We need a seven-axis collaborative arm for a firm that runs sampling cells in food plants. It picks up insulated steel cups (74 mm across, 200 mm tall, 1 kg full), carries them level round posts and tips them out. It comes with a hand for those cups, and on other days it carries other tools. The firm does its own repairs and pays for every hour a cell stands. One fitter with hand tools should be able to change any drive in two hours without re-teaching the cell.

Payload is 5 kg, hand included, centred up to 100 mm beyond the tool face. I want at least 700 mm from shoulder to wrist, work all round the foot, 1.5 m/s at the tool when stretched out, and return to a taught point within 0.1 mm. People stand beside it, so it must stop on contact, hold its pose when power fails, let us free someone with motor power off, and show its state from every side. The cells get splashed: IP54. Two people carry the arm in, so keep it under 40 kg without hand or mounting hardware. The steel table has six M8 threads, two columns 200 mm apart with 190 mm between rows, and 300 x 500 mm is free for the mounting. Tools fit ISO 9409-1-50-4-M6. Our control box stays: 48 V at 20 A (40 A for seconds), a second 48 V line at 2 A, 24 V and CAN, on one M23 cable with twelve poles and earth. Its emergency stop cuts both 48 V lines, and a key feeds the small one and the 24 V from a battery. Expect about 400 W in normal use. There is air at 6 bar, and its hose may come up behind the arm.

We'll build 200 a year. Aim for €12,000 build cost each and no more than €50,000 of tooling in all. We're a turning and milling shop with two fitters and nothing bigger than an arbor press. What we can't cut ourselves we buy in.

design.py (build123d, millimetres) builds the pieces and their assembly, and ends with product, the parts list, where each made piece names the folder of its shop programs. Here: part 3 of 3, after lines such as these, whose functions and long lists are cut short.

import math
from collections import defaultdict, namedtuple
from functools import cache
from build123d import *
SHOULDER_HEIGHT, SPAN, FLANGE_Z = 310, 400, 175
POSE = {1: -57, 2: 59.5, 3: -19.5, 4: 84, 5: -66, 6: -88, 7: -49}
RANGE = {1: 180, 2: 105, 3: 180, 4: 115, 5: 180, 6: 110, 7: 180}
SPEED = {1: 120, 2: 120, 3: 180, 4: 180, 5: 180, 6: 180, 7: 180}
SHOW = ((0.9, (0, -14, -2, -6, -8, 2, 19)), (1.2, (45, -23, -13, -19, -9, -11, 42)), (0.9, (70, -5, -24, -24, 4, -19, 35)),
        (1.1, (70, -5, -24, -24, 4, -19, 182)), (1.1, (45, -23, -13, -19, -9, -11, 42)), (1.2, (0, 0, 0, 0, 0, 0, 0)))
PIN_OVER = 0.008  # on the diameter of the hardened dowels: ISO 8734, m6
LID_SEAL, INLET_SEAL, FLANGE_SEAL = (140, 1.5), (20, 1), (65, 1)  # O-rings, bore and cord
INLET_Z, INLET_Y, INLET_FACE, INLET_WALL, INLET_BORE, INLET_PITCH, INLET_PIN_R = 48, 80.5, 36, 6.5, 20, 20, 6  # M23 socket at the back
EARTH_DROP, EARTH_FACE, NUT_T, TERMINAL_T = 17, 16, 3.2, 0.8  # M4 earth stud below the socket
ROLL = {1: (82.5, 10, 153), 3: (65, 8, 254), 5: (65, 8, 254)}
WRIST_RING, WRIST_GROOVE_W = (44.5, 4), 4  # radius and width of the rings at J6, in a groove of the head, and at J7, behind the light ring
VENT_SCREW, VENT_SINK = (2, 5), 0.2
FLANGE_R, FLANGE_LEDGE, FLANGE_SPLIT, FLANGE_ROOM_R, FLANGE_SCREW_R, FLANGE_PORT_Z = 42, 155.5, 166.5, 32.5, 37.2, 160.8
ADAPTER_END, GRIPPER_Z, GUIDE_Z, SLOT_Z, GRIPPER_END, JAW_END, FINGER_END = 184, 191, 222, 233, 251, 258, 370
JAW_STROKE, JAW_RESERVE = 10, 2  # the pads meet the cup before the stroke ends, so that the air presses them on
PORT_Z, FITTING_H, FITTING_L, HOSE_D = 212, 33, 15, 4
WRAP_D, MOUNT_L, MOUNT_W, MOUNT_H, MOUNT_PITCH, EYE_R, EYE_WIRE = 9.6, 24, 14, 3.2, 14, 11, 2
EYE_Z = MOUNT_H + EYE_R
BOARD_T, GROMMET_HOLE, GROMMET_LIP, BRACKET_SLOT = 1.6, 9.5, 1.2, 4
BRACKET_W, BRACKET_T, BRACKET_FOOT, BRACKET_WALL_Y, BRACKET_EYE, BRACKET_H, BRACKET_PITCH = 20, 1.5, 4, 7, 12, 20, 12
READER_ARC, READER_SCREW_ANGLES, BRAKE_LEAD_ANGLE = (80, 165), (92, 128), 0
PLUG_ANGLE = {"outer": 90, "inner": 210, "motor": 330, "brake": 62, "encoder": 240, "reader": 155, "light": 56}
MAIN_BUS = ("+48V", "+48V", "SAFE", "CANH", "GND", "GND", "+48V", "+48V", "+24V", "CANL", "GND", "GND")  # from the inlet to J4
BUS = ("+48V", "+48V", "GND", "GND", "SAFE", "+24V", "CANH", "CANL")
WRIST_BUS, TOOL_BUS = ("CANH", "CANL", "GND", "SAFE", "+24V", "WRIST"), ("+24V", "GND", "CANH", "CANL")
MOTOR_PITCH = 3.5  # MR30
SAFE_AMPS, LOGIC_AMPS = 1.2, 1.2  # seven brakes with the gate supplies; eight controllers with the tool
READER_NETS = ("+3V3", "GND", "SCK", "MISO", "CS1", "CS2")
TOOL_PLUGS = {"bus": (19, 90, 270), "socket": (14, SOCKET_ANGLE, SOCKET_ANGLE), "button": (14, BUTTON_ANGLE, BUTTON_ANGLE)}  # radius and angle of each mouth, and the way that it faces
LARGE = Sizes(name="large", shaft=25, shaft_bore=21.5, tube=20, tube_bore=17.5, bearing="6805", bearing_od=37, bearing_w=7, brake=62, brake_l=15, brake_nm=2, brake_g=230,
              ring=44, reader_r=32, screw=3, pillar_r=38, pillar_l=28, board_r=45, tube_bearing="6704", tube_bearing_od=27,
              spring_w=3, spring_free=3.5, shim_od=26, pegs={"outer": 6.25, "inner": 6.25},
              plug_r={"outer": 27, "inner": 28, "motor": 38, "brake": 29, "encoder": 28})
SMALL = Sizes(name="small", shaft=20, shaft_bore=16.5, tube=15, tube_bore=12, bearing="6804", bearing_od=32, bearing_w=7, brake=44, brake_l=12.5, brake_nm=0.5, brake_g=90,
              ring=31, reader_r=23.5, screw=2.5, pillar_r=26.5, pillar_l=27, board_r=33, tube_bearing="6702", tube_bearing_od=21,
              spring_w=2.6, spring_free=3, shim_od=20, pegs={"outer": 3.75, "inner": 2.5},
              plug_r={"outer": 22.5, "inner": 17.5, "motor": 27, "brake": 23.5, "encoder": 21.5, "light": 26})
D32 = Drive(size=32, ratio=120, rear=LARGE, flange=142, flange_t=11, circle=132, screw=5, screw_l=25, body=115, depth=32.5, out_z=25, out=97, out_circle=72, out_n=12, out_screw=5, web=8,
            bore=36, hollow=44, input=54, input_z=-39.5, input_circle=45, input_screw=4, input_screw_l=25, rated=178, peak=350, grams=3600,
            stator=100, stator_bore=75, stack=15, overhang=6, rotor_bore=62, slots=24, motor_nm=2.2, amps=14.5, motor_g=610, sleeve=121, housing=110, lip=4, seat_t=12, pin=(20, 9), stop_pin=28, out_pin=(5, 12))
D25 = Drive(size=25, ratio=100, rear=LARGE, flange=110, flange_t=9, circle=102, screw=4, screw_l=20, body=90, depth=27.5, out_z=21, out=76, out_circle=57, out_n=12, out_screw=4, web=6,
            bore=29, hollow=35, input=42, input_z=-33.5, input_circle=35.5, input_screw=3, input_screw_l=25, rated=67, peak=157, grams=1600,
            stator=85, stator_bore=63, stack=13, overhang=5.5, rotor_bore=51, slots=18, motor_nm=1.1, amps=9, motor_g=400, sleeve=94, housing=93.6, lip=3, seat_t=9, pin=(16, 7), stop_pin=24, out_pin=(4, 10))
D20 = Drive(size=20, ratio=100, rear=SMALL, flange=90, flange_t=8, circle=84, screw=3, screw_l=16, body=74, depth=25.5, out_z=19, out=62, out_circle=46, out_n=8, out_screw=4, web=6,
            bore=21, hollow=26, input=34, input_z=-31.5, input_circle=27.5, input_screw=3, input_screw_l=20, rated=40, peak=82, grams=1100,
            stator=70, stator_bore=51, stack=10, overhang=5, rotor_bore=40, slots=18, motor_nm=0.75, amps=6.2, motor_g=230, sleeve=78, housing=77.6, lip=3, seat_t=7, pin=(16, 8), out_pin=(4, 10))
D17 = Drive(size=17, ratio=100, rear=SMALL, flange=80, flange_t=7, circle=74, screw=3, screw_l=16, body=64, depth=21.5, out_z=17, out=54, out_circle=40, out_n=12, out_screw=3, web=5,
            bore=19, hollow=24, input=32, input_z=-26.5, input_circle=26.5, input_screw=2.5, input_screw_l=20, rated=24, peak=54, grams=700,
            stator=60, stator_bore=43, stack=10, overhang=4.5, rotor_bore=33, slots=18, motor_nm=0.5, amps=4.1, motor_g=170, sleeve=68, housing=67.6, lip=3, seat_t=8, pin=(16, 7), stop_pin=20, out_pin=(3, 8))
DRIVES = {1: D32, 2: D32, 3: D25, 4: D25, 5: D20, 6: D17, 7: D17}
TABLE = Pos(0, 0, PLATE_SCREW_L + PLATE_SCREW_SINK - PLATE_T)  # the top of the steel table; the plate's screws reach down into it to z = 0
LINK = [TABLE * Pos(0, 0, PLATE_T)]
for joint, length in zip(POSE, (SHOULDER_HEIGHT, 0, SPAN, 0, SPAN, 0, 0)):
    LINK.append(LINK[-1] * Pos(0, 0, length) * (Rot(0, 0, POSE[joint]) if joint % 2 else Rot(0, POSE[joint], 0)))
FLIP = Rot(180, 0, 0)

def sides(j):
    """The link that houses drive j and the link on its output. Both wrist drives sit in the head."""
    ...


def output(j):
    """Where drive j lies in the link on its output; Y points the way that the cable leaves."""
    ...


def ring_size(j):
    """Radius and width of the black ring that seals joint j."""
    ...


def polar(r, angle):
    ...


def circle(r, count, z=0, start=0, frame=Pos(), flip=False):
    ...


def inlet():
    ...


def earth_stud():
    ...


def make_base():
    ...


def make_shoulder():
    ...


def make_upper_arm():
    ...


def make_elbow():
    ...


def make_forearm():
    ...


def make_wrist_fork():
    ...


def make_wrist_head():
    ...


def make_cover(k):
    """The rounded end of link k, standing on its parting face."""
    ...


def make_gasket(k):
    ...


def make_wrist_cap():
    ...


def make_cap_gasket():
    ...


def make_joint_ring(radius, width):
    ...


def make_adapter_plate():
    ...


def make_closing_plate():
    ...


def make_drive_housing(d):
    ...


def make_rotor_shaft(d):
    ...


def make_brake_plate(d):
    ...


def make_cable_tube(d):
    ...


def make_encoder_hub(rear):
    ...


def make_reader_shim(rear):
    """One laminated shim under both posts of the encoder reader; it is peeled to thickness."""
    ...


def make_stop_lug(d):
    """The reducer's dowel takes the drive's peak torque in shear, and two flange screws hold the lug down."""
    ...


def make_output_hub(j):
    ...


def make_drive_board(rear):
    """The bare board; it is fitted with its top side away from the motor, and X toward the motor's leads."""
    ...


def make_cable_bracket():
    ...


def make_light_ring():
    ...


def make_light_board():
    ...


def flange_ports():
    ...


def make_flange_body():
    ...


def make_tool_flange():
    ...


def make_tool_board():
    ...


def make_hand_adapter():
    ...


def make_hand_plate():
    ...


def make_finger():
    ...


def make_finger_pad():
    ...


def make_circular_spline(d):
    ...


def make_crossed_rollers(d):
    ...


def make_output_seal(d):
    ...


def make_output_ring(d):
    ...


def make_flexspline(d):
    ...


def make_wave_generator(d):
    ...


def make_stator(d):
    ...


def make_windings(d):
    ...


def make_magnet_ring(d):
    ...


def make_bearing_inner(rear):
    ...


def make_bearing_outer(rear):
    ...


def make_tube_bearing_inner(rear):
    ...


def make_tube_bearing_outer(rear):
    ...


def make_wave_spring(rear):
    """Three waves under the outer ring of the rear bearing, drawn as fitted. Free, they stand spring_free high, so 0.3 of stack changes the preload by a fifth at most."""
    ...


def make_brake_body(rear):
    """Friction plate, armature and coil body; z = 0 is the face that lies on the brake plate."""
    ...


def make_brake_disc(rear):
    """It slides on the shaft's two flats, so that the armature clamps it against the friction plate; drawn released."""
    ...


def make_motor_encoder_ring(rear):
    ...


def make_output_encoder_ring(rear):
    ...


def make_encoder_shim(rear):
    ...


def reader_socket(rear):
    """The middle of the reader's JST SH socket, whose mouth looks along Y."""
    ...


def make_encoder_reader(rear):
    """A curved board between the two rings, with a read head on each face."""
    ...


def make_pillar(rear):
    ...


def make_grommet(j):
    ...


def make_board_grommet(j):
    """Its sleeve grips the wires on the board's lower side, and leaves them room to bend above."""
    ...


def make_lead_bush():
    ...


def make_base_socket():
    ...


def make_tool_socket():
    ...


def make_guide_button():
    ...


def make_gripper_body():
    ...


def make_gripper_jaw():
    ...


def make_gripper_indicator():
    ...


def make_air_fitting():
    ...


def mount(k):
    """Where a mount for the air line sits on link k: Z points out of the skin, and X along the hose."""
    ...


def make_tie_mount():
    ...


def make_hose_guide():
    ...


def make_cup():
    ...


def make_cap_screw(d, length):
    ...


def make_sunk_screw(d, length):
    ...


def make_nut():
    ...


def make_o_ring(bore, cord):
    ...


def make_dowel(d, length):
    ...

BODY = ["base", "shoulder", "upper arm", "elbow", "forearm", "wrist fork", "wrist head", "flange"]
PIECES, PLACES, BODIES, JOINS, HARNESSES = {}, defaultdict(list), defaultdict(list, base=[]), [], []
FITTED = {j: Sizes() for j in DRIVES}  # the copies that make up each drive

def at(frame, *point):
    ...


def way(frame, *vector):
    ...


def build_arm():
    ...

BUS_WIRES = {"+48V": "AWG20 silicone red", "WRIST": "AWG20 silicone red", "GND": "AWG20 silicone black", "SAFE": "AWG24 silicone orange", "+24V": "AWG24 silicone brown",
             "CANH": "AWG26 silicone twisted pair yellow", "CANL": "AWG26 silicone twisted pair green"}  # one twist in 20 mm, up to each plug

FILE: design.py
BUS_AMPS = {1: 20, 2: 20, 3: 18, 4: 14.5, 5: 8.2, 6: 4.4, 7: 2.2, 8: 0}  # of the bridges, without end, on the way to each board; 8 is the tool board
ONWARD = {1: MAIN_BUS, 2: MAIN_BUS, 3: MAIN_BUS, 4: BUS, 6: WRIST_BUS}  # what passes a joint
# Free lengths from plug to hold to plug
BUS_LENGTHS = {"Inlet": (95,), "J1 bus": (29, 200, 130), "J2 bus": (29, 200, 6), "J3 tail": (100,), "J3 bus": (29, 180, 110), "J4 bus": (29, 180, 6), "J5 tail": (100,),
               "J5 bus": (15, 162, 82), "J6 bus": (6, 152, 15), "Head bus": (82,), "J7 bus": (16, 114, 19)}
LEAD_LENGTHS = {32: (19, 36, 39), 25: (18, 36, 39), 20: (17.5, 29, 28), 17: (17, 29, 28)}  # motor, brake, encoders
INLINE_Y, EARTH_L = 22, 60  # the inline plugs lie so far past their bracket's screws, behind a cover
LIGHT_LEAD_L, PORT_LEAD_L = 75, 18
# The air line is tied to the head and slides through a ring on the upper arm, so that all joints draw on one loop of slack. Its points
# are (link, x, y, z). Wound up by J1, J3 and J5 together it takes 2,270; the spare length stands in a loop behind the base
AIR_L, AIR_SPLIT_L = 2350, 56
AIR_START, AIR_OUT = (70, 320, 6), (0, 0, 1)  # from the valve under the table
AIR_LINE = ((0, 90, 400, 120), (0, 104, 470, 240), (0, 95, 410, 350), (0, 80, 300, 320), (0, 78, 240, 200), (0, 86, 180, 90), (0, 100, 90, 65), (0, 130, 23, 145), (0, 146, -28, 251), (2, 76, 52, 176),
            *((2, *at(mount(2), x, 0, EYE_Z)) for x in (-15, 15)),
            (3, -15, 78, -150), (3, -62, 58, -102), (3, -78, 5, -45), (3, -74, -30, 10), (4, -60, -52, -40), (4, -76, -62, 2), (4, -68, -89, 56), (4, -42, -109, 86),
            (4, 6, -116, 99), (4, 54, -93, 127), (4, 73, -65, 181), (4, 88, -20, 216), (4, 83, 14, 228), (5, -4, 76, -150), (5, -58, 60, -118), (6, -100, 15, 72))
AIR_SPLIT, AIR_SPLIT_WAY = (-6, -62, 114), (1, -0.1, 0.2)  # where the wrap ends, on the head
AIR_TAIL_L = 420
AIR_TAIL = ((7, 62, 5, 118), (7, 48, 40, 126), (7, 10, 54, 142), (7, -42, 44, 132), (7, -82, 22, 124), (7, -98, 22, 146), (7, -70, 42, 162), (7, -24, 54, 166))


def socket(j, ref, **words):
    return {"board": FITTED[j].board, "ref": ref, **words}


def over(j, r, angle, height):
    """A point above the top of drive board j, or, with a negative height, between board and motor."""
    return at(FITTED[j].frame, *polar(r, angle), DRIVES[j].board_z - BOARD_T - height)


def harness(name, after, first, last, run, wires, holds=None):
    """Wires (net, size and colour, amps) that run pin to pin between two ends."""
    HARNESSES.append({"name": name, "after": after, "ends": {"a": first, "b": last}, "holds": holds or {}, "runs": [["a", *run, "b"]],
                      "wires": [[net, f"a.{pin}", f"b.{pin}", kind, amps] for pin, (net, kind, amps) in enumerate(wires, 1)]})


def lead(unit, frame, pitch):
    """The wires that a bought unit comes with; they leave along the frame's Z, in a row along Y."""
    return {"on": unit, "by": "lead", "at": frame.position, "out": way(frame, 0, 0, 1), "row": way(frame, 0, 1, 0), "pitch": pitch}

def wire_drive(j):
    d, f = DRIVES[j], FITTED[j]
    rear, (motor_l, brake_l, encoder_l) = d.rear, LEAD_LENGTHS[d.size]
    coils = f.frame * Rot(0, 0, PLUG_ANGLE["motor"]) * Pos(d.lead_r, 0, d.stack_end - d.overhang) * FLIP
    # The motor's leads come with the stator; the brake plate's notch takes them in from the side as the plate goes on
    harness(f"J{j} motor", f.windings, lead(f.windings, coils * Rot(0, 0, 180), MOTOR_PITCH), socket(j, "J3", after=f.board), [motor_l],
            [(phase, f"AWG{16 if rear is LARGE else 18} silicone {colour}", d.amps) for phase, colour in zip("UVW", ("red", "yellow", "blue"))])
    coil = f.frame * Rot(0, 0, BRAKE_LEAD_ANGLE) * Pos(rear.brake / 2 - 2.5, 0, d.brake_back) * FLIP
    harness(f"J{j} brake", f.board, lead(f.brake, coil * Rot(0, 0, 90), 1.3), socket(j, "J4"), [brake_l, over(j, rear.brake / 2 - 2.5, 24, -5)],
            [("FUSED", "AWG28 silicone red", 0.15), ("BRAKE", "AWG28 silicone blue", 0.15)])
    mouth = f.frame * Pos(0, 0, d.brake_back) * reader_socket(rear)
    reader = {"on": f.reader, "by": "JST SH 6", "at": at(mouth, 0, 2.1, 0), "out": way(mouth, 0, 1, 0), "row": way(mouth, 1, 0, 0)}
    harness(f"J{j} encoders", f.board, reader, socket(j, "J5"), [encoder_l, over(j, rear.plug_r["encoder"], 197, -5.5)],
            [(net, f"AWG30 silicone {colour}", 0.05) for net, colour in zip(READER_NETS, ("red", "black", "yellow", "green", "white", "blue"))])


def wire_bus(name, j, nets, after, first, last, stretches, holds=None):
    """A section of the bus on the way to board j, made and tested with both its plugs. Each stretch lists the points up to its hold."""
    run = [item for length, stretch in zip(BUS_LENGTHS[name], stretches) for item in (length, *stretch)]
    amps = {"+48V": BUS_AMPS[j], "WRIST": BUS_AMPS[j], "SAFE": SAFE_AMPS * (8 - j) / 7, "+24V": LOGIC_AMPS}
    amps["GND"] = BUS_AMPS[j] + amps["SAFE"] + LOGIC_AMPS
    kinds = BUS_WIRES | ({"GND": "AWG24 silicone black"} if nets is TOOL_BUS else {})
    harness(name, after, first, last, run, [(net, kinds[net], round(amps.get(net, 0.05) / nets.count(net), 2)) for net in nets], holds)


def part_filled(cavities):
    """The section that was listed last fills only some cavities of its first plug."""
    free = list(enumerate(cavities, 1))
    for wire in HARNESSES[-1]["wires"]:
        free.remove(cavity := next(c for c in free if c[1] == wire[0]))
        wire[1] = f"a.{cavity[0]}"


def inline(j, side, after, mates):
    """One half of the plug pair that the bracket on the output of pitch joint j holds; side -1 is the half on the joint's own section."""
    d, k = DRIVES[j], sides(j)[1]
    frame = LINK[k] * output(j) * Pos(0, d.bracket_r + INLINE_Y, d.web_top + BRACKET_EYE)
    return {"body": BODY[k], "by": f"Nano-Fit 2x{len(ONWARD[j]) // 2}", "at": frame.position, "out": way(frame, 0, side, 0), "row": way(frame, 1, 0, 0),
            "mates": mates, "after": after}


def through(j):
    """From the inner socket of board j to its grommet, and along the axis, where the wires twist, to the grommet on the output."""
    d, there = DRIVES[j], LINK[sides(j)[1]] * output(j)
    return [over(j, 9, PLUG_ANGLE["inner"], 9) if d.rear is LARGE else over(j, 3, PLUG_ANGLE["inner"], 3), f"rear {j}"], [at(there, 0, 0, d.out_z), *[at(there, 0, 12, d.web_top + BRACKET_EYE)] * (j < 7), f"front {j}"]


def grips(*joints):
    return {f"{side} {j}": hold for j in joints for side, hold in (("rear", FITTED[j].rear_hold), ("front", FITTED[j].front_hold))}


def lay_air_line():
    """Two hoses in a spiral wrap wind round the arm, from the cell's valve to the gripper."""
    def led(points):
        return [at(LINK[k], *point) for k, *point in points]
    ends = {"valve": {"by": "open", "at": at(TABLE, *AIR_START), "out": AIR_OUT, "row": [1, 0, 0], "pitch": HOSE_D + 0.5}}
    for name, port in zip(("open", "shut"), PLACES["Air fitting"]):
        ends[name] = {"on": f"Air fitting-{len(ends)}", "by": "fitting", "at": at(port, FITTING_L, 0, FITTING_H), "out": way(port, 1, 0, 0)}
    holds = {"head": {"tie": "Tie mount-1", "at": at(LINK[6] * mount(6), 0, 0, MOUNT_H + WRAP_D / 2), "along": way(LINK[6] * mount(6), 1, 0, 0)},
             "split": {"at": at(LINK[6], *AIR_SPLIT), "along": way(LINK[6], *AIR_SPLIT_WAY)}}
    runs = [{"via": ["valve", AIR_L, *led(AIR_LINE), "head", AIR_SPLIT_L, "split"], "cover": "grey spiral"}, *(["split", AIR_TAIL_L, *led(AIR_TAIL), name] for name in ("open", "shut"))]
    HARNESSES.append({"name": "Air line", "ends": ends, "holds": holds, "runs": runs,
                      "cables": [{"kind": "clear PU hose", "d": HOSE_D, "from": "valve", "to": name} for name in ("open", "shut")]})


def wire_arm():
    lay_air_line()
    for j in DRIVES:
        wire_drive(j)
    back = LINK[0] * inlet() * Pos(0, 0, -12)
    crimps = {"on": "Base socket-1", "by": "lead", "at": back.position, "out": way(back, 0, 0, -1)}
    pins = {str(pin): p.position for pin, p in enumerate(circle(INLET_PIN_R, len(MAIN_BUS), frame=back), 1)}
    wire_bus("Inlet", 1, MAIN_BUS, "Base socket-1", {**crimps, "pins": pins}, socket(1, "J1", after=FITTED[1].screws[0]),
             [[at(LINK[0], -12, 55, 36), over(1, 56, PLUG_ANGLE["outer"] - 12, 4)]])
    stud = LINK[0] * earth_stud() * Pos(0, 0, -INLET_WALL - NUT_T)
    harness("Earth", "Base socket-1", crimps, {"on": "Earth nut-1", "after": "Earth nut-1", "by": "ring M4", "at": stud.position, "out": way(stud, 1, 0, 0), "row": way(stud, 0, 0, -1)},
            [EARTH_L, at(LINK[0], 12, 56, 48), at(LINK[0], 22, 64, 38)], [("PE", "AWG16 silicone green-yellow", 0)])
    # J3 and J5 close their links, so their tails are plugged on the bench, and join the bus behind the cover
    for j, points in {1: ((0, 82, -118), (0, 93, -62)), 2: ((-8, -58, 100), (-38, -45, 128)), 3: ((0, 64, -108), (0, 74, -58)), 4: ((0, -64, 100), (0, -54, 140))}.items():
        led, home = [at(LINK[j], *p) for p in points], FITTED[j + 1].screws[0]
        if j in ROLL:
            wire_bus(f"J{j} bus", j + 1, ONWARD[j], FITTED[j].rear_hold["by"], socket(j, "J2"), socket(j + 1, "J1", after=home), [*through(j), led], grips(j))
        else:
            wire_bus(f"J{j} bus", j + 1, ONWARD[j], FITTED[j].rear_hold["by"], socket(j, "J2"), inline(j, -1, home, f"J{j + 1} tail.a"), [*through(j), []], grips(j))
            part_filled(MAIN_BUS)
            wire_bus(f"J{j + 1} tail", j + 1, ONWARD[j], FITTED[j + 1].rear_hold["by"], inline(j, 1, home, f"J{j} bus.b"), socket(j + 1, "J1"), [led])
    (crest, rear), (*tube, front), home = *through(6), FITTED[6].closed[0]
    wire_bus("J5 bus", 6, WRIST_BUS, FITTED[5].rear_hold["by"], socket(5, "J2"), inline(6, 1, home, "J6 bus.a"), [*through(5), [at(LINK[5], 0, 66, -108)]], grips(5))
    wire_bus("J6 bus", 6, WRIST_BUS, FITTED[6].rear_hold["by"], inline(6, -1, home, "J5 bus.b"), socket(6, "J2"), [[front], [*tube[::-1], rear], [crest]], grips(6))
    wire_bus("Head bus", 7, BUS, FITTED[7].screws[0], socket(6, "J1"), socket(7, "J1"), [[at(LINK[6], *p) for p in ((18, -39, 31), (24, -46, 44), (12, -54, 48), (0, -40, 47))]])
    r, angle, _ = TOOL_PLUGS["bus"]
    wire_bus("J7 bus", 8, TOOL_BUS, FITTED[7].rear_hold["by"], socket(7, "J2"), {"board": "Tool board-1", "ref": "J1", "after": FITTED[7].front_hold["by"]},
             [*through(7), [at(LINK[7], *polar(r / 4, angle), FLANGE_LEDGE + 4.5)]], grips(7))
    part_filled(WRIST_BUS)  # no 48 V goes into the flange
    harness("Light ring", FITTED[7].light[0], socket(7, "J6", fitted_in_place=True), {"board": "Light board-1", "ref": "J1", "out": way(LINK[6], 0, 0, -1)},
            [LIGHT_LEAD_L, over(7, 44, PLUG_ANGLE["light"], -4)], [("FUSED", "AWG28 silicone red", 0.03), ("LIGHT", "AWG28 silicone green", 0.03)])
    tool = [(net, f"AWG26 silicone {colour}", 1) for net, colour in (("TOOL", "brown"), ("IO1", "white"), ("GND", "blue"), ("IO2", "black"))]
    button = [("GUIDE", "AWG28 silicone white", 0.01), ("GND", "AWG28 silicone black", 0.01)]
    for name, port, ref, wires in zip(("Tool socket", "Guide button"), flange_ports(), ("J2", "J3"), (tool, button)):
        harness(name, f"{name}-1", lead(f"{name}-1", LINK[7] * port * Pos(0, 0, -8) * FLIP, 1.25), {"board": "Tool board-1", "ref": ref, "fitted_in_place": True}, [PORT_LEAD_L], wires)


def copies(name, piece):
    return [location * piece for location in PLACES[name]]


def hinge(name, j, on, moves):
    return {"name": name, "type": "hinge", "on": on, "moves": moves, "at": FITTED[j].frame.position, "axis": way(LINK[j], *((0, 0, 1) if j % 2 else (0, 1, 0)))}


if __name__ == "__main__":
    order = build_arm()
    wire_arm()
    anchors = order[1]["put"]
    assembly = Compound(children=[
        *copies("Adapter plate", make_adapter_plate()),  # Adapter plate
        *copies("Base", make_base()),  # Base
        *copies("Base socket", make_base_socket()),  # Base socket
        *copies("Wave generator 32", make_wave_generator(D32)),  # Wave generator 32
        *copies("Flexspline 32", make_flexspline(D32)),  # Flexspline 32
        *copies("Output ring 32", make_output_ring(D32)),  # Output ring 32
        *copies("Circular spline 32", make_circular_spline(D32)),  # Circular spline 32
        *copies("Crossed rollers 32", make_crossed_rollers(D32)),  # Crossed rollers 32
        *copies("Output seal 32", make_output_seal(D32)),  # Output seal 32
        *copies("Rotor shaft 32", make_rotor_shaft(D32)),  # Rotor shaft 32
        *copies("Magnet ring 32", make_magnet_ring(D32)),  # Magnet ring 32
        *copies("Cable tube 32", make_cable_tube(D32)),  # Cable tube 32
        *copies("Drive housing 32", make_drive_housing(D32)),  # Drive housing 32
        *copies("Stator 32", make_stator(D32)),  # Stator 32
        *copies("Windings 32", make_windings(D32)),  # Windings 32
        *copies("Bearing 6805 inner", make_bearing_inner(LARGE)),  # Bearing 6805 inner
        *copies("Bearing 6805 outer", make_bearing_outer(LARGE)),  # Bearing 6805 outer
        *copies("Brake plate 32", make_brake_plate(D32)),  # Brake plate 32
        *copies("Brake body large", make_brake_body(LARGE)),  # Brake body large
        *copies("Brake disc large", make_brake_disc(LARGE)),  # Brake disc large
        *copies("Wave spring large", make_wave_spring(LARGE)),  # Wave spring large
        *copies("Encoder hub large", make_encoder_hub(LARGE)),  # Encoder hub large
        *copies("Bearing 6704 inner", make_tube_bearing_inner(LARGE)),  # Bearing 6704 inner
        *copies("Bearing 6704 outer", make_tube_bearing_outer(LARGE)),  # Bearing 6704 outer
        *copies("Board grommet large", make_board_grommet(1)),  # Board grommet large
        *copies("Board grommet medium", make_board_grommet(4)),  # Board grommet medium
        *copies("Motor encoder ring large", make_motor_encoder_ring(LARGE)),  # Motor encoder ring large
        *copies("Encoder reader large", make_encoder_reader(LARGE)),  # Encoder reader large
        *copies("Output encoder ring large", make_output_encoder_ring(LARGE)),  # Output encoder ring large
        *copies("Reader shim large", make_reader_shim(LARGE)),  # Reader shim large
        *copies("Encoder shim large", make_encoder_shim(LARGE)),  # Encoder shim large
        *copies("Pillar large", make_pillar(LARGE)),  # Pillar large
        *copies("Drive board large", make_drive_board(LARGE)),  # Drive board large
        *copies("Grommet large", make_grommet(1)),  # Grommet large
        *copies("Grommet medium", make_grommet(4)),  # Grommet medium
        *copies("Output hub 32", make_output_hub(1)),  # Output hub 32
        *copies("Cable bracket", make_cable_bracket()),  # Cable bracket
        *copies("Shoulder", make_shoulder()),  # Shoulder
        *copies("Joint ring 165", make_joint_ring(*ring_size(1))),  # Joint ring 165
        *copies("Stop lug 32", make_stop_lug(D32)),  # Stop lug 32
        *copies("Closing plate", make_closing_plate()),  # Closing plate
        *copies("Upper arm", make_upper_arm()),  # Upper arm
        *copies("Joint ring 150", make_joint_ring(*ring_size(2))),  # Joint ring 150
        *copies("Wave generator 25", make_wave_generator(D25)),  # Wave generator 25
        *copies("Flexspline 25", make_flexspline(D25)),  # Flexspline 25
        *copies("Output ring 25", make_output_ring(D25)),  # Output ring 25
        *copies("Circular spline 25", make_circular_spline(D25)),  # Circular spline 25
        *copies("Crossed rollers 25", make_crossed_rollers(D25)),  # Crossed rollers 25
        *copies("Output seal 25", make_output_seal(D25)),  # Output seal 25
        *copies("Rotor shaft 25", make_rotor_shaft(D25)),  # Rotor shaft 25
        *copies("Magnet ring 25", make_magnet_ring(D25)),  # Magnet ring 25
        *copies("Cable tube 25", make_cable_tube(D25)),  # Cable tube 25
        *copies("Drive housing 25", make_drive_housing(D25)),  # Drive housing 25
        *copies("Stator 25", make_stator(D25)),  # Stator 25
        *copies("Windings 25", make_windings(D25)),  # Windings 25
        *copies("Brake plate 25", make_brake_plate(D25)),  # Brake plate 25
        *copies("Output hub 25", make_output_hub(3)),  # Output hub 25
        *copies("Elbow", make_elbow()),  # Elbow
        *copies("Joint ring 130", make_joint_ring(*ring_size(3))),  # Joint ring 130
        *copies("Stop lug 25", make_stop_lug(D25)),  # Stop lug 25
        *copies("Forearm", make_forearm()),  # Forearm
        *copies("Joint ring 120", make_joint_ring(*ring_size(4))),  # Joint ring 120
        *copies("Wave generator 20", make_wave_generator(D20)),  # Wave generator 20
        *copies("Flexspline 20", make_flexspline(D20)),  # Flexspline 20
        *copies("Output ring 20", make_output_ring(D20)),  # Output ring 20
        *copies("Circular spline 20", make_circular_spline(D20)),  # Circular spline 20
        *copies("Crossed rollers 20", make_crossed_rollers(D20)),  # Crossed rollers 20
        *copies("Output seal 20", make_output_seal(D20)),  # Output seal 20
        *copies("Rotor shaft 20", make_rotor_shaft(D20)),  # Rotor shaft 20
        *copies("Magnet ring 20", make_magnet_ring(D20)),  # Magnet ring 20
        *copies("Cable tube 20", make_cable_tube(D20)),  # Cable tube 20
        *copies("Drive housing 20", make_drive_housing(D20)),  # Drive housing 20
        *copies("Stator 20", make_stator(D20)),  # Stator 20
        *copies("Windings 20", make_windings(D20)),  # Windings 20
        *copies("Bearing 6804 inner", make_bearing_inner(SMALL)),  # Bearing 6804 inner
        *copies("Bearing 6804 outer", make_bearing_outer(SMALL)),  # Bearing 6804 outer
        *copies("Brake plate 20", make_brake_plate(D20)),  # Brake plate 20
        *copies("Brake body small", make_brake_body(SMALL)),  # Brake body small
        *copies("Brake disc small", make_brake_disc(SMALL)),  # Brake disc small
        *copies("Wave spring small", make_wave_spring(SMALL)),  # Wave spring small
        *copies("Encoder hub small", make_encoder_hub(SMALL)),  # Encoder hub small
        *copies("Bearing 6702 inner", make_tube_bearing_inner(SMALL)),  # Bearing 6702 inner
        *copies("Bearing 6702 outer", make_tube_bearing_outer(SMALL)),  # Bearing 6702 outer
        *copies("Board grommet small", make_board_grommet(5)),  # Board grommet small
        *copies("Board grommet tool", make_board_grommet(7)),  # Board grommet tool
        *copies("Motor encoder ring small", make_motor_encoder_ring(SMALL)),  # Motor encoder ring small
        *copies("Encoder reader small", make_encoder_reader(SMALL)),  # Encoder reader small
        *copies("Output encoder ring small", make_output_encoder_ring(SMALL)),  # Output encoder ring small
        *copies("Reader shim small", make_reader_shim(SMALL)),  # Reader shim small
        *copies("Encoder shim small", make_encoder_shim(SMALL)),  # Encoder shim small
        *copies("Pillar small", make_pillar(SMALL)),  # Pillar small
        *copies("Drive board small", make_drive_board(SMALL)),  # Drive board small
        *copies("Grommet small", make_grommet(5)),  # Grommet small
        *copies("Output hub 20", make_output_hub(5)),  # Output hub 20
        *copies("Wrist fork", make_wrist_fork()),  # Wrist fork
        *copies("Wrist head", make_wrist_head()),  # Wrist head
        *copies("Wave generator 17", make_wave_generator(D17)),  # Wave generator 17
        *copies("Flexspline 17", make_flexspline(D17)),  # Flexspline 17
        *copies("Output ring 17", make_output_ring(D17)),  # Output ring 17
        *copies("Circular spline 17", make_circular_spline(D17)),  # Circular spline 17
        *copies("Crossed rollers 17", make_crossed_rollers(D17)),  # Crossed rollers 17
        *copies("Output seal 17", make_output_seal(D17)),  # Output seal 17
        *copies("Rotor shaft 17", make_rotor_shaft(D17)),  # Rotor shaft 17
        *copies("Magnet ring 17", make_magnet_ring(D17)),  # Magnet ring 17
        *copies("Cable tube 17", make_cable_tube(D17)),  # Cable tube 17
        *copies("Drive housing 17", make_drive_housing(D17)),  # Drive housing 17
        *copies("Stator 17", make_stator(D17)),  # Stator 17
        *copies("Windings 17", make_windings(D17)),  # Windings 17
        *copies("Brake plate 17", make_brake_plate(D17)),  # Brake plate 17
        *copies("Stop lug 17", make_stop_lug(D17)),  # Stop lug 17
        *copies("Joint ring 89", make_joint_ring(*WRIST_RING)),  # Joint ring 89
        *copies("Lead bush", make_lead_bush()),  # Lead bush
        *copies("Light board", make_light_board()),  # Light board
        *copies("Light ring", make_light_ring()),  # Light ring
        *copies("Flange body", make_flange_body()),  # Flange body
        *copies("Tool board", make_tool_board()),  # Tool board
        *copies("Tool socket", make_tool_socket()),  # Tool socket
        *copies("Guide button", make_guide_button()),  # Guide button
        *copies("Tool flange", make_tool_flange()),  # Tool flange
        *copies("Shoulder gasket", make_gasket(1)),  # Shoulder gasket
        *copies("Shoulder cover", make_cover(1)),  # Shoulder cover
        *copies("Upper arm gasket", make_gasket(2)),  # Upper arm gasket
        *copies("Upper arm cover", make_cover(2)),  # Upper arm cover
        *copies("Elbow gasket", make_gasket(3)),  # Elbow gasket
        *copies("Elbow cover", make_cover(3)),  # Elbow cover
        *copies("Forearm gasket", make_gasket(4)),  # Forearm gasket
        *copies("Forearm cover", make_cover(4)),  # Forearm cover
        *copies("Wrist fork gasket", make_gasket(5)),  # Wrist fork gasket
        *copies("Wrist fork cover", make_cover(5)),  # Wrist fork cover
        *copies("Cap gasket", make_cap_gasket()),  # Cap gasket
        *copies("Wrist cap", make_wrist_cap()),  # Wrist cap
        *copies("Hand adapter", make_hand_adapter()),  # Hand adapter
        *copies("Gripper body", make_gripper_body()),  # Gripper body
        *copies("Gripper jaw", make_gripper_jaw()),  # Gripper jaw
        *copies("Gripper indicator", make_gripper_indicator()),  # Gripper indicator
        *copies("Air fitting", make_air_fitting()),  # Air fitting
        *copies("Hand plate", make_hand_plate()),  # Hand plate
        *copies("Finger", make_finger()),  # Finger
        *copies("Finger pad", make_finger_pad()),  # Finger pad
        *copies("Hose guide", make_hose_guide()),  # Hose guide
        *copies("Tie mount", make_tie_mount()),  # Tie mount
        *copies("Cup", make_cup()),  # Cup
        *copies("Screw M8x20", make_cap_screw(8, 20)),  # Screw M8x20
        *copies("Dowel 6x16", make_dowel(6, 16)),  # Dowel 6x16
        *copies("Vent screw", make_sunk_screw(*VENT_SCREW)),  # Vent screw
        *copies("Screw M3x8", make_cap_screw(3, 8)),  # Screw M3x8
        *copies("Screw M4x25", make_cap_screw(4, 25)),  # Screw M4x25
        *copies("Screw M3x16", make_cap_screw(3, 16)),  # Screw M3x16
        *copies("Screw M2x10", make_cap_screw(2, 10)),  # Screw M2x10
        *copies("Screw M3x6", make_cap_screw(3, 6)),  # Screw M3x6
        *copies("Dowel 5x20", make_dowel(5, 20)),  # Dowel 5x20
        *copies("Screw M5x25", make_cap_screw(5, 25)),  # Screw M5x25
        *copies("Screw M5x16", make_cap_screw(5, 16)),  # Screw M5x16
        *copies("Sunk screw M4x16", make_sunk_screw(4, 16)),  # Sunk screw M4x16
        *copies("Screw M5x30", make_cap_screw(5, 30)),  # Screw M5x30
        *copies("Screw M8x25", make_cap_screw(8, 25)),  # Screw M8x25
        *copies("Screw M3x25", make_cap_screw(3, 25)),  # Screw M3x25
        *copies("Dowel 4x16", make_dowel(4, 16)),  # Dowel 4x16
        *copies("Screw M4x20", make_cap_screw(4, 20)),  # Screw M4x20
        *copies("Screw M4x12", make_cap_screw(4, 12)),  # Screw M4x12
        *copies("Sunk screw M3x12", make_sunk_screw(3, 12)),  # Sunk screw M3x12
        *copies("Screw M3x20", make_cap_screw(3, 20)),  # Screw M3x20
        *copies("Screw M2.5x10", make_cap_screw(2.5, 10)),  # Screw M2.5x10
        *copies("Screw M2.5x16", make_cap_screw(2.5, 16)),  # Screw M2.5x16
        *copies("Screw M2.5x6", make_cap_screw(2.5, 6)),  # Screw M2.5x6
        *copies("Dowel 3x16", make_dowel(3, 16)),  # Dowel 3x16
        *copies("Screw M2.5x20", make_cap_screw(2.5, 20)),  # Screw M2.5x20
        *copies("Screw M2x4", make_cap_screw(2, 4)),  # Screw M2x4
        *copies("Screw M3x10", make_cap_screw(3, 10)),  # Screw M3x10
        *copies("Sunk screw M3x10", make_sunk_screw(3, 10)),  # Sunk screw M3x10
        *copies("Screw M2.5x8", make_cap_screw(2.5, 8)),  # Screw M2.5x8
        *copies("Dowel 6x12", make_dowel(6, 12)),  # Dowel 6x12
        *copies("Screw M6x10", make_cap_screw(6, 10)),  # Screw M6x10
        *copies("Screw M4x16", make_cap_screw(4, 16)),  # Screw M4x16
        *copies("Sunk screw M4x12", make_sunk_screw(4, 12)),  # Sunk screw M4x12
        *copies("Dowel 5x28", make_dowel(5 + PIN_OVER, 28)),  # Dowel 5x28
        *copies("Dowel 4x24", make_dowel(4 + PIN_OVER, 24)),  # Dowel 4x24
        *copies("Dowel 3x20", make_dowel(3 + PIN_OVER, 20)),  # Dowel 3x20
        *copies("Dowel 5x12", make_dowel(5, 12)),  # Dowel 5x12
        *copies("Dowel 4x10", make_dowel(4, 10)),  # Dowel 4x10
        *copies("Dowel 3x8", make_dowel(3, 8)),  # Dowel 3x8
        *copies("Sunk screw M3x8", make_sunk_screw(3, 8)),  # Sunk screw M3x8
        *copies("Earth nut", make_nut()),  # Earth nut
        *copies("O-ring 140x1.5", make_o_ring(*LID_SEAL)),  # O-ring 140x1.5
        *copies("O-ring 20x1", make_o_ring(*INLET_SEAL)),  # O-ring 20x1
        *copies("O-ring 65x1", make_o_ring(*FLANGE_SEAL)),  # O-ring 65x1
    ])
    product = {
        "name": "SIASUN SCR5 seven-axis collaborative arm",
        "yearly": 200,
        "pieces": PIECES,
        "bodies": BODIES,
        "joins": JOINS,
        # The controller ends each range; J2, J4 and J6 also have a hard stop just beyond it. The drives store their angles when the brakes close, and so tell +180 from -180.
        # Without the cup each jaw closes JAW_RESERVE further than its range says
        "joints": [*({**hinge(f"J{j}", j, BODY[j - 1], BODY[j]), "range": [-RANGE[j] - POSE[j], RANGE[j] - POSE[j]]} for j in DRIVES),
                   *(hinge(f"J{j} motor", j, BODY[sides(j)[0]], f"J{j} rotor") for j in DRIVES),
                   *({"name": jaw, "type": "slide", "on": "flange", "moves": jaw, "at": at(LINK[7], side * 25, 0, SLOT_Z + 5), "axis": way(LINK[7], side, 0, 0), "range": [0, JAW_STROKE - JAW_RESERVE]}
                     for jaw, side in (("near jaw", 1), ("far jaw", -1)))],
        "couples": [*({"follows": f"J{j} motor", "drive": f"J{j}", "ratio": DRIVES[j].ratio * (1 if j == 6 else -1), "between": [f.wave, f.flexspline], "unit": True} for j, f in FITTED.items())],
        "drives": [*({"joint": f"J{j}", "by": [f.stator, f.magnets], "rated": DRIVES[j].rated, "peak": DRIVES[j].peak, "speed": SPEED[j], "brake": True} for j, f in FITTED.items()),
                   *({"joint": jaw, "by": ["Gripper body-1", f"Gripper jaw-{k}"], "rated": 100, "peak": 130, "speed": 50} for k, jaw in ((1, "near jaw"), (2, "far jaw")))],
        "tools": [{"on": "Tool flange-1", "at": at(LINK[7], 0, 0, FLANGE_Z), "payload_kg": 5}],
        "harnesses": HARNESSES,
        "order": order,
        "show": [{"move": {f"J{j}": angle for j, angle in enumerate(angles, 1)}, "seconds": seconds, "light": True} for seconds, angles in SHOW],
        "stands": False,
        "mounted": ["Adapter plate-1", *anchors],  # six screws go into the table
        "spec": {"grams": 33800 + 5800 + 1200, "volts": 48, "watts": 400, "ip": 54, "mates": [["Tool flange-1", "PCD 50"]],
                 "flows": [{"of": "air", "bar": 6, "in": at(port, FITTING_L - 1, 0, FITTING_H), "out": at(port, 0, 0, -4.5), "bore": 2} for port in PLACES["Air fitting"]]},
    }
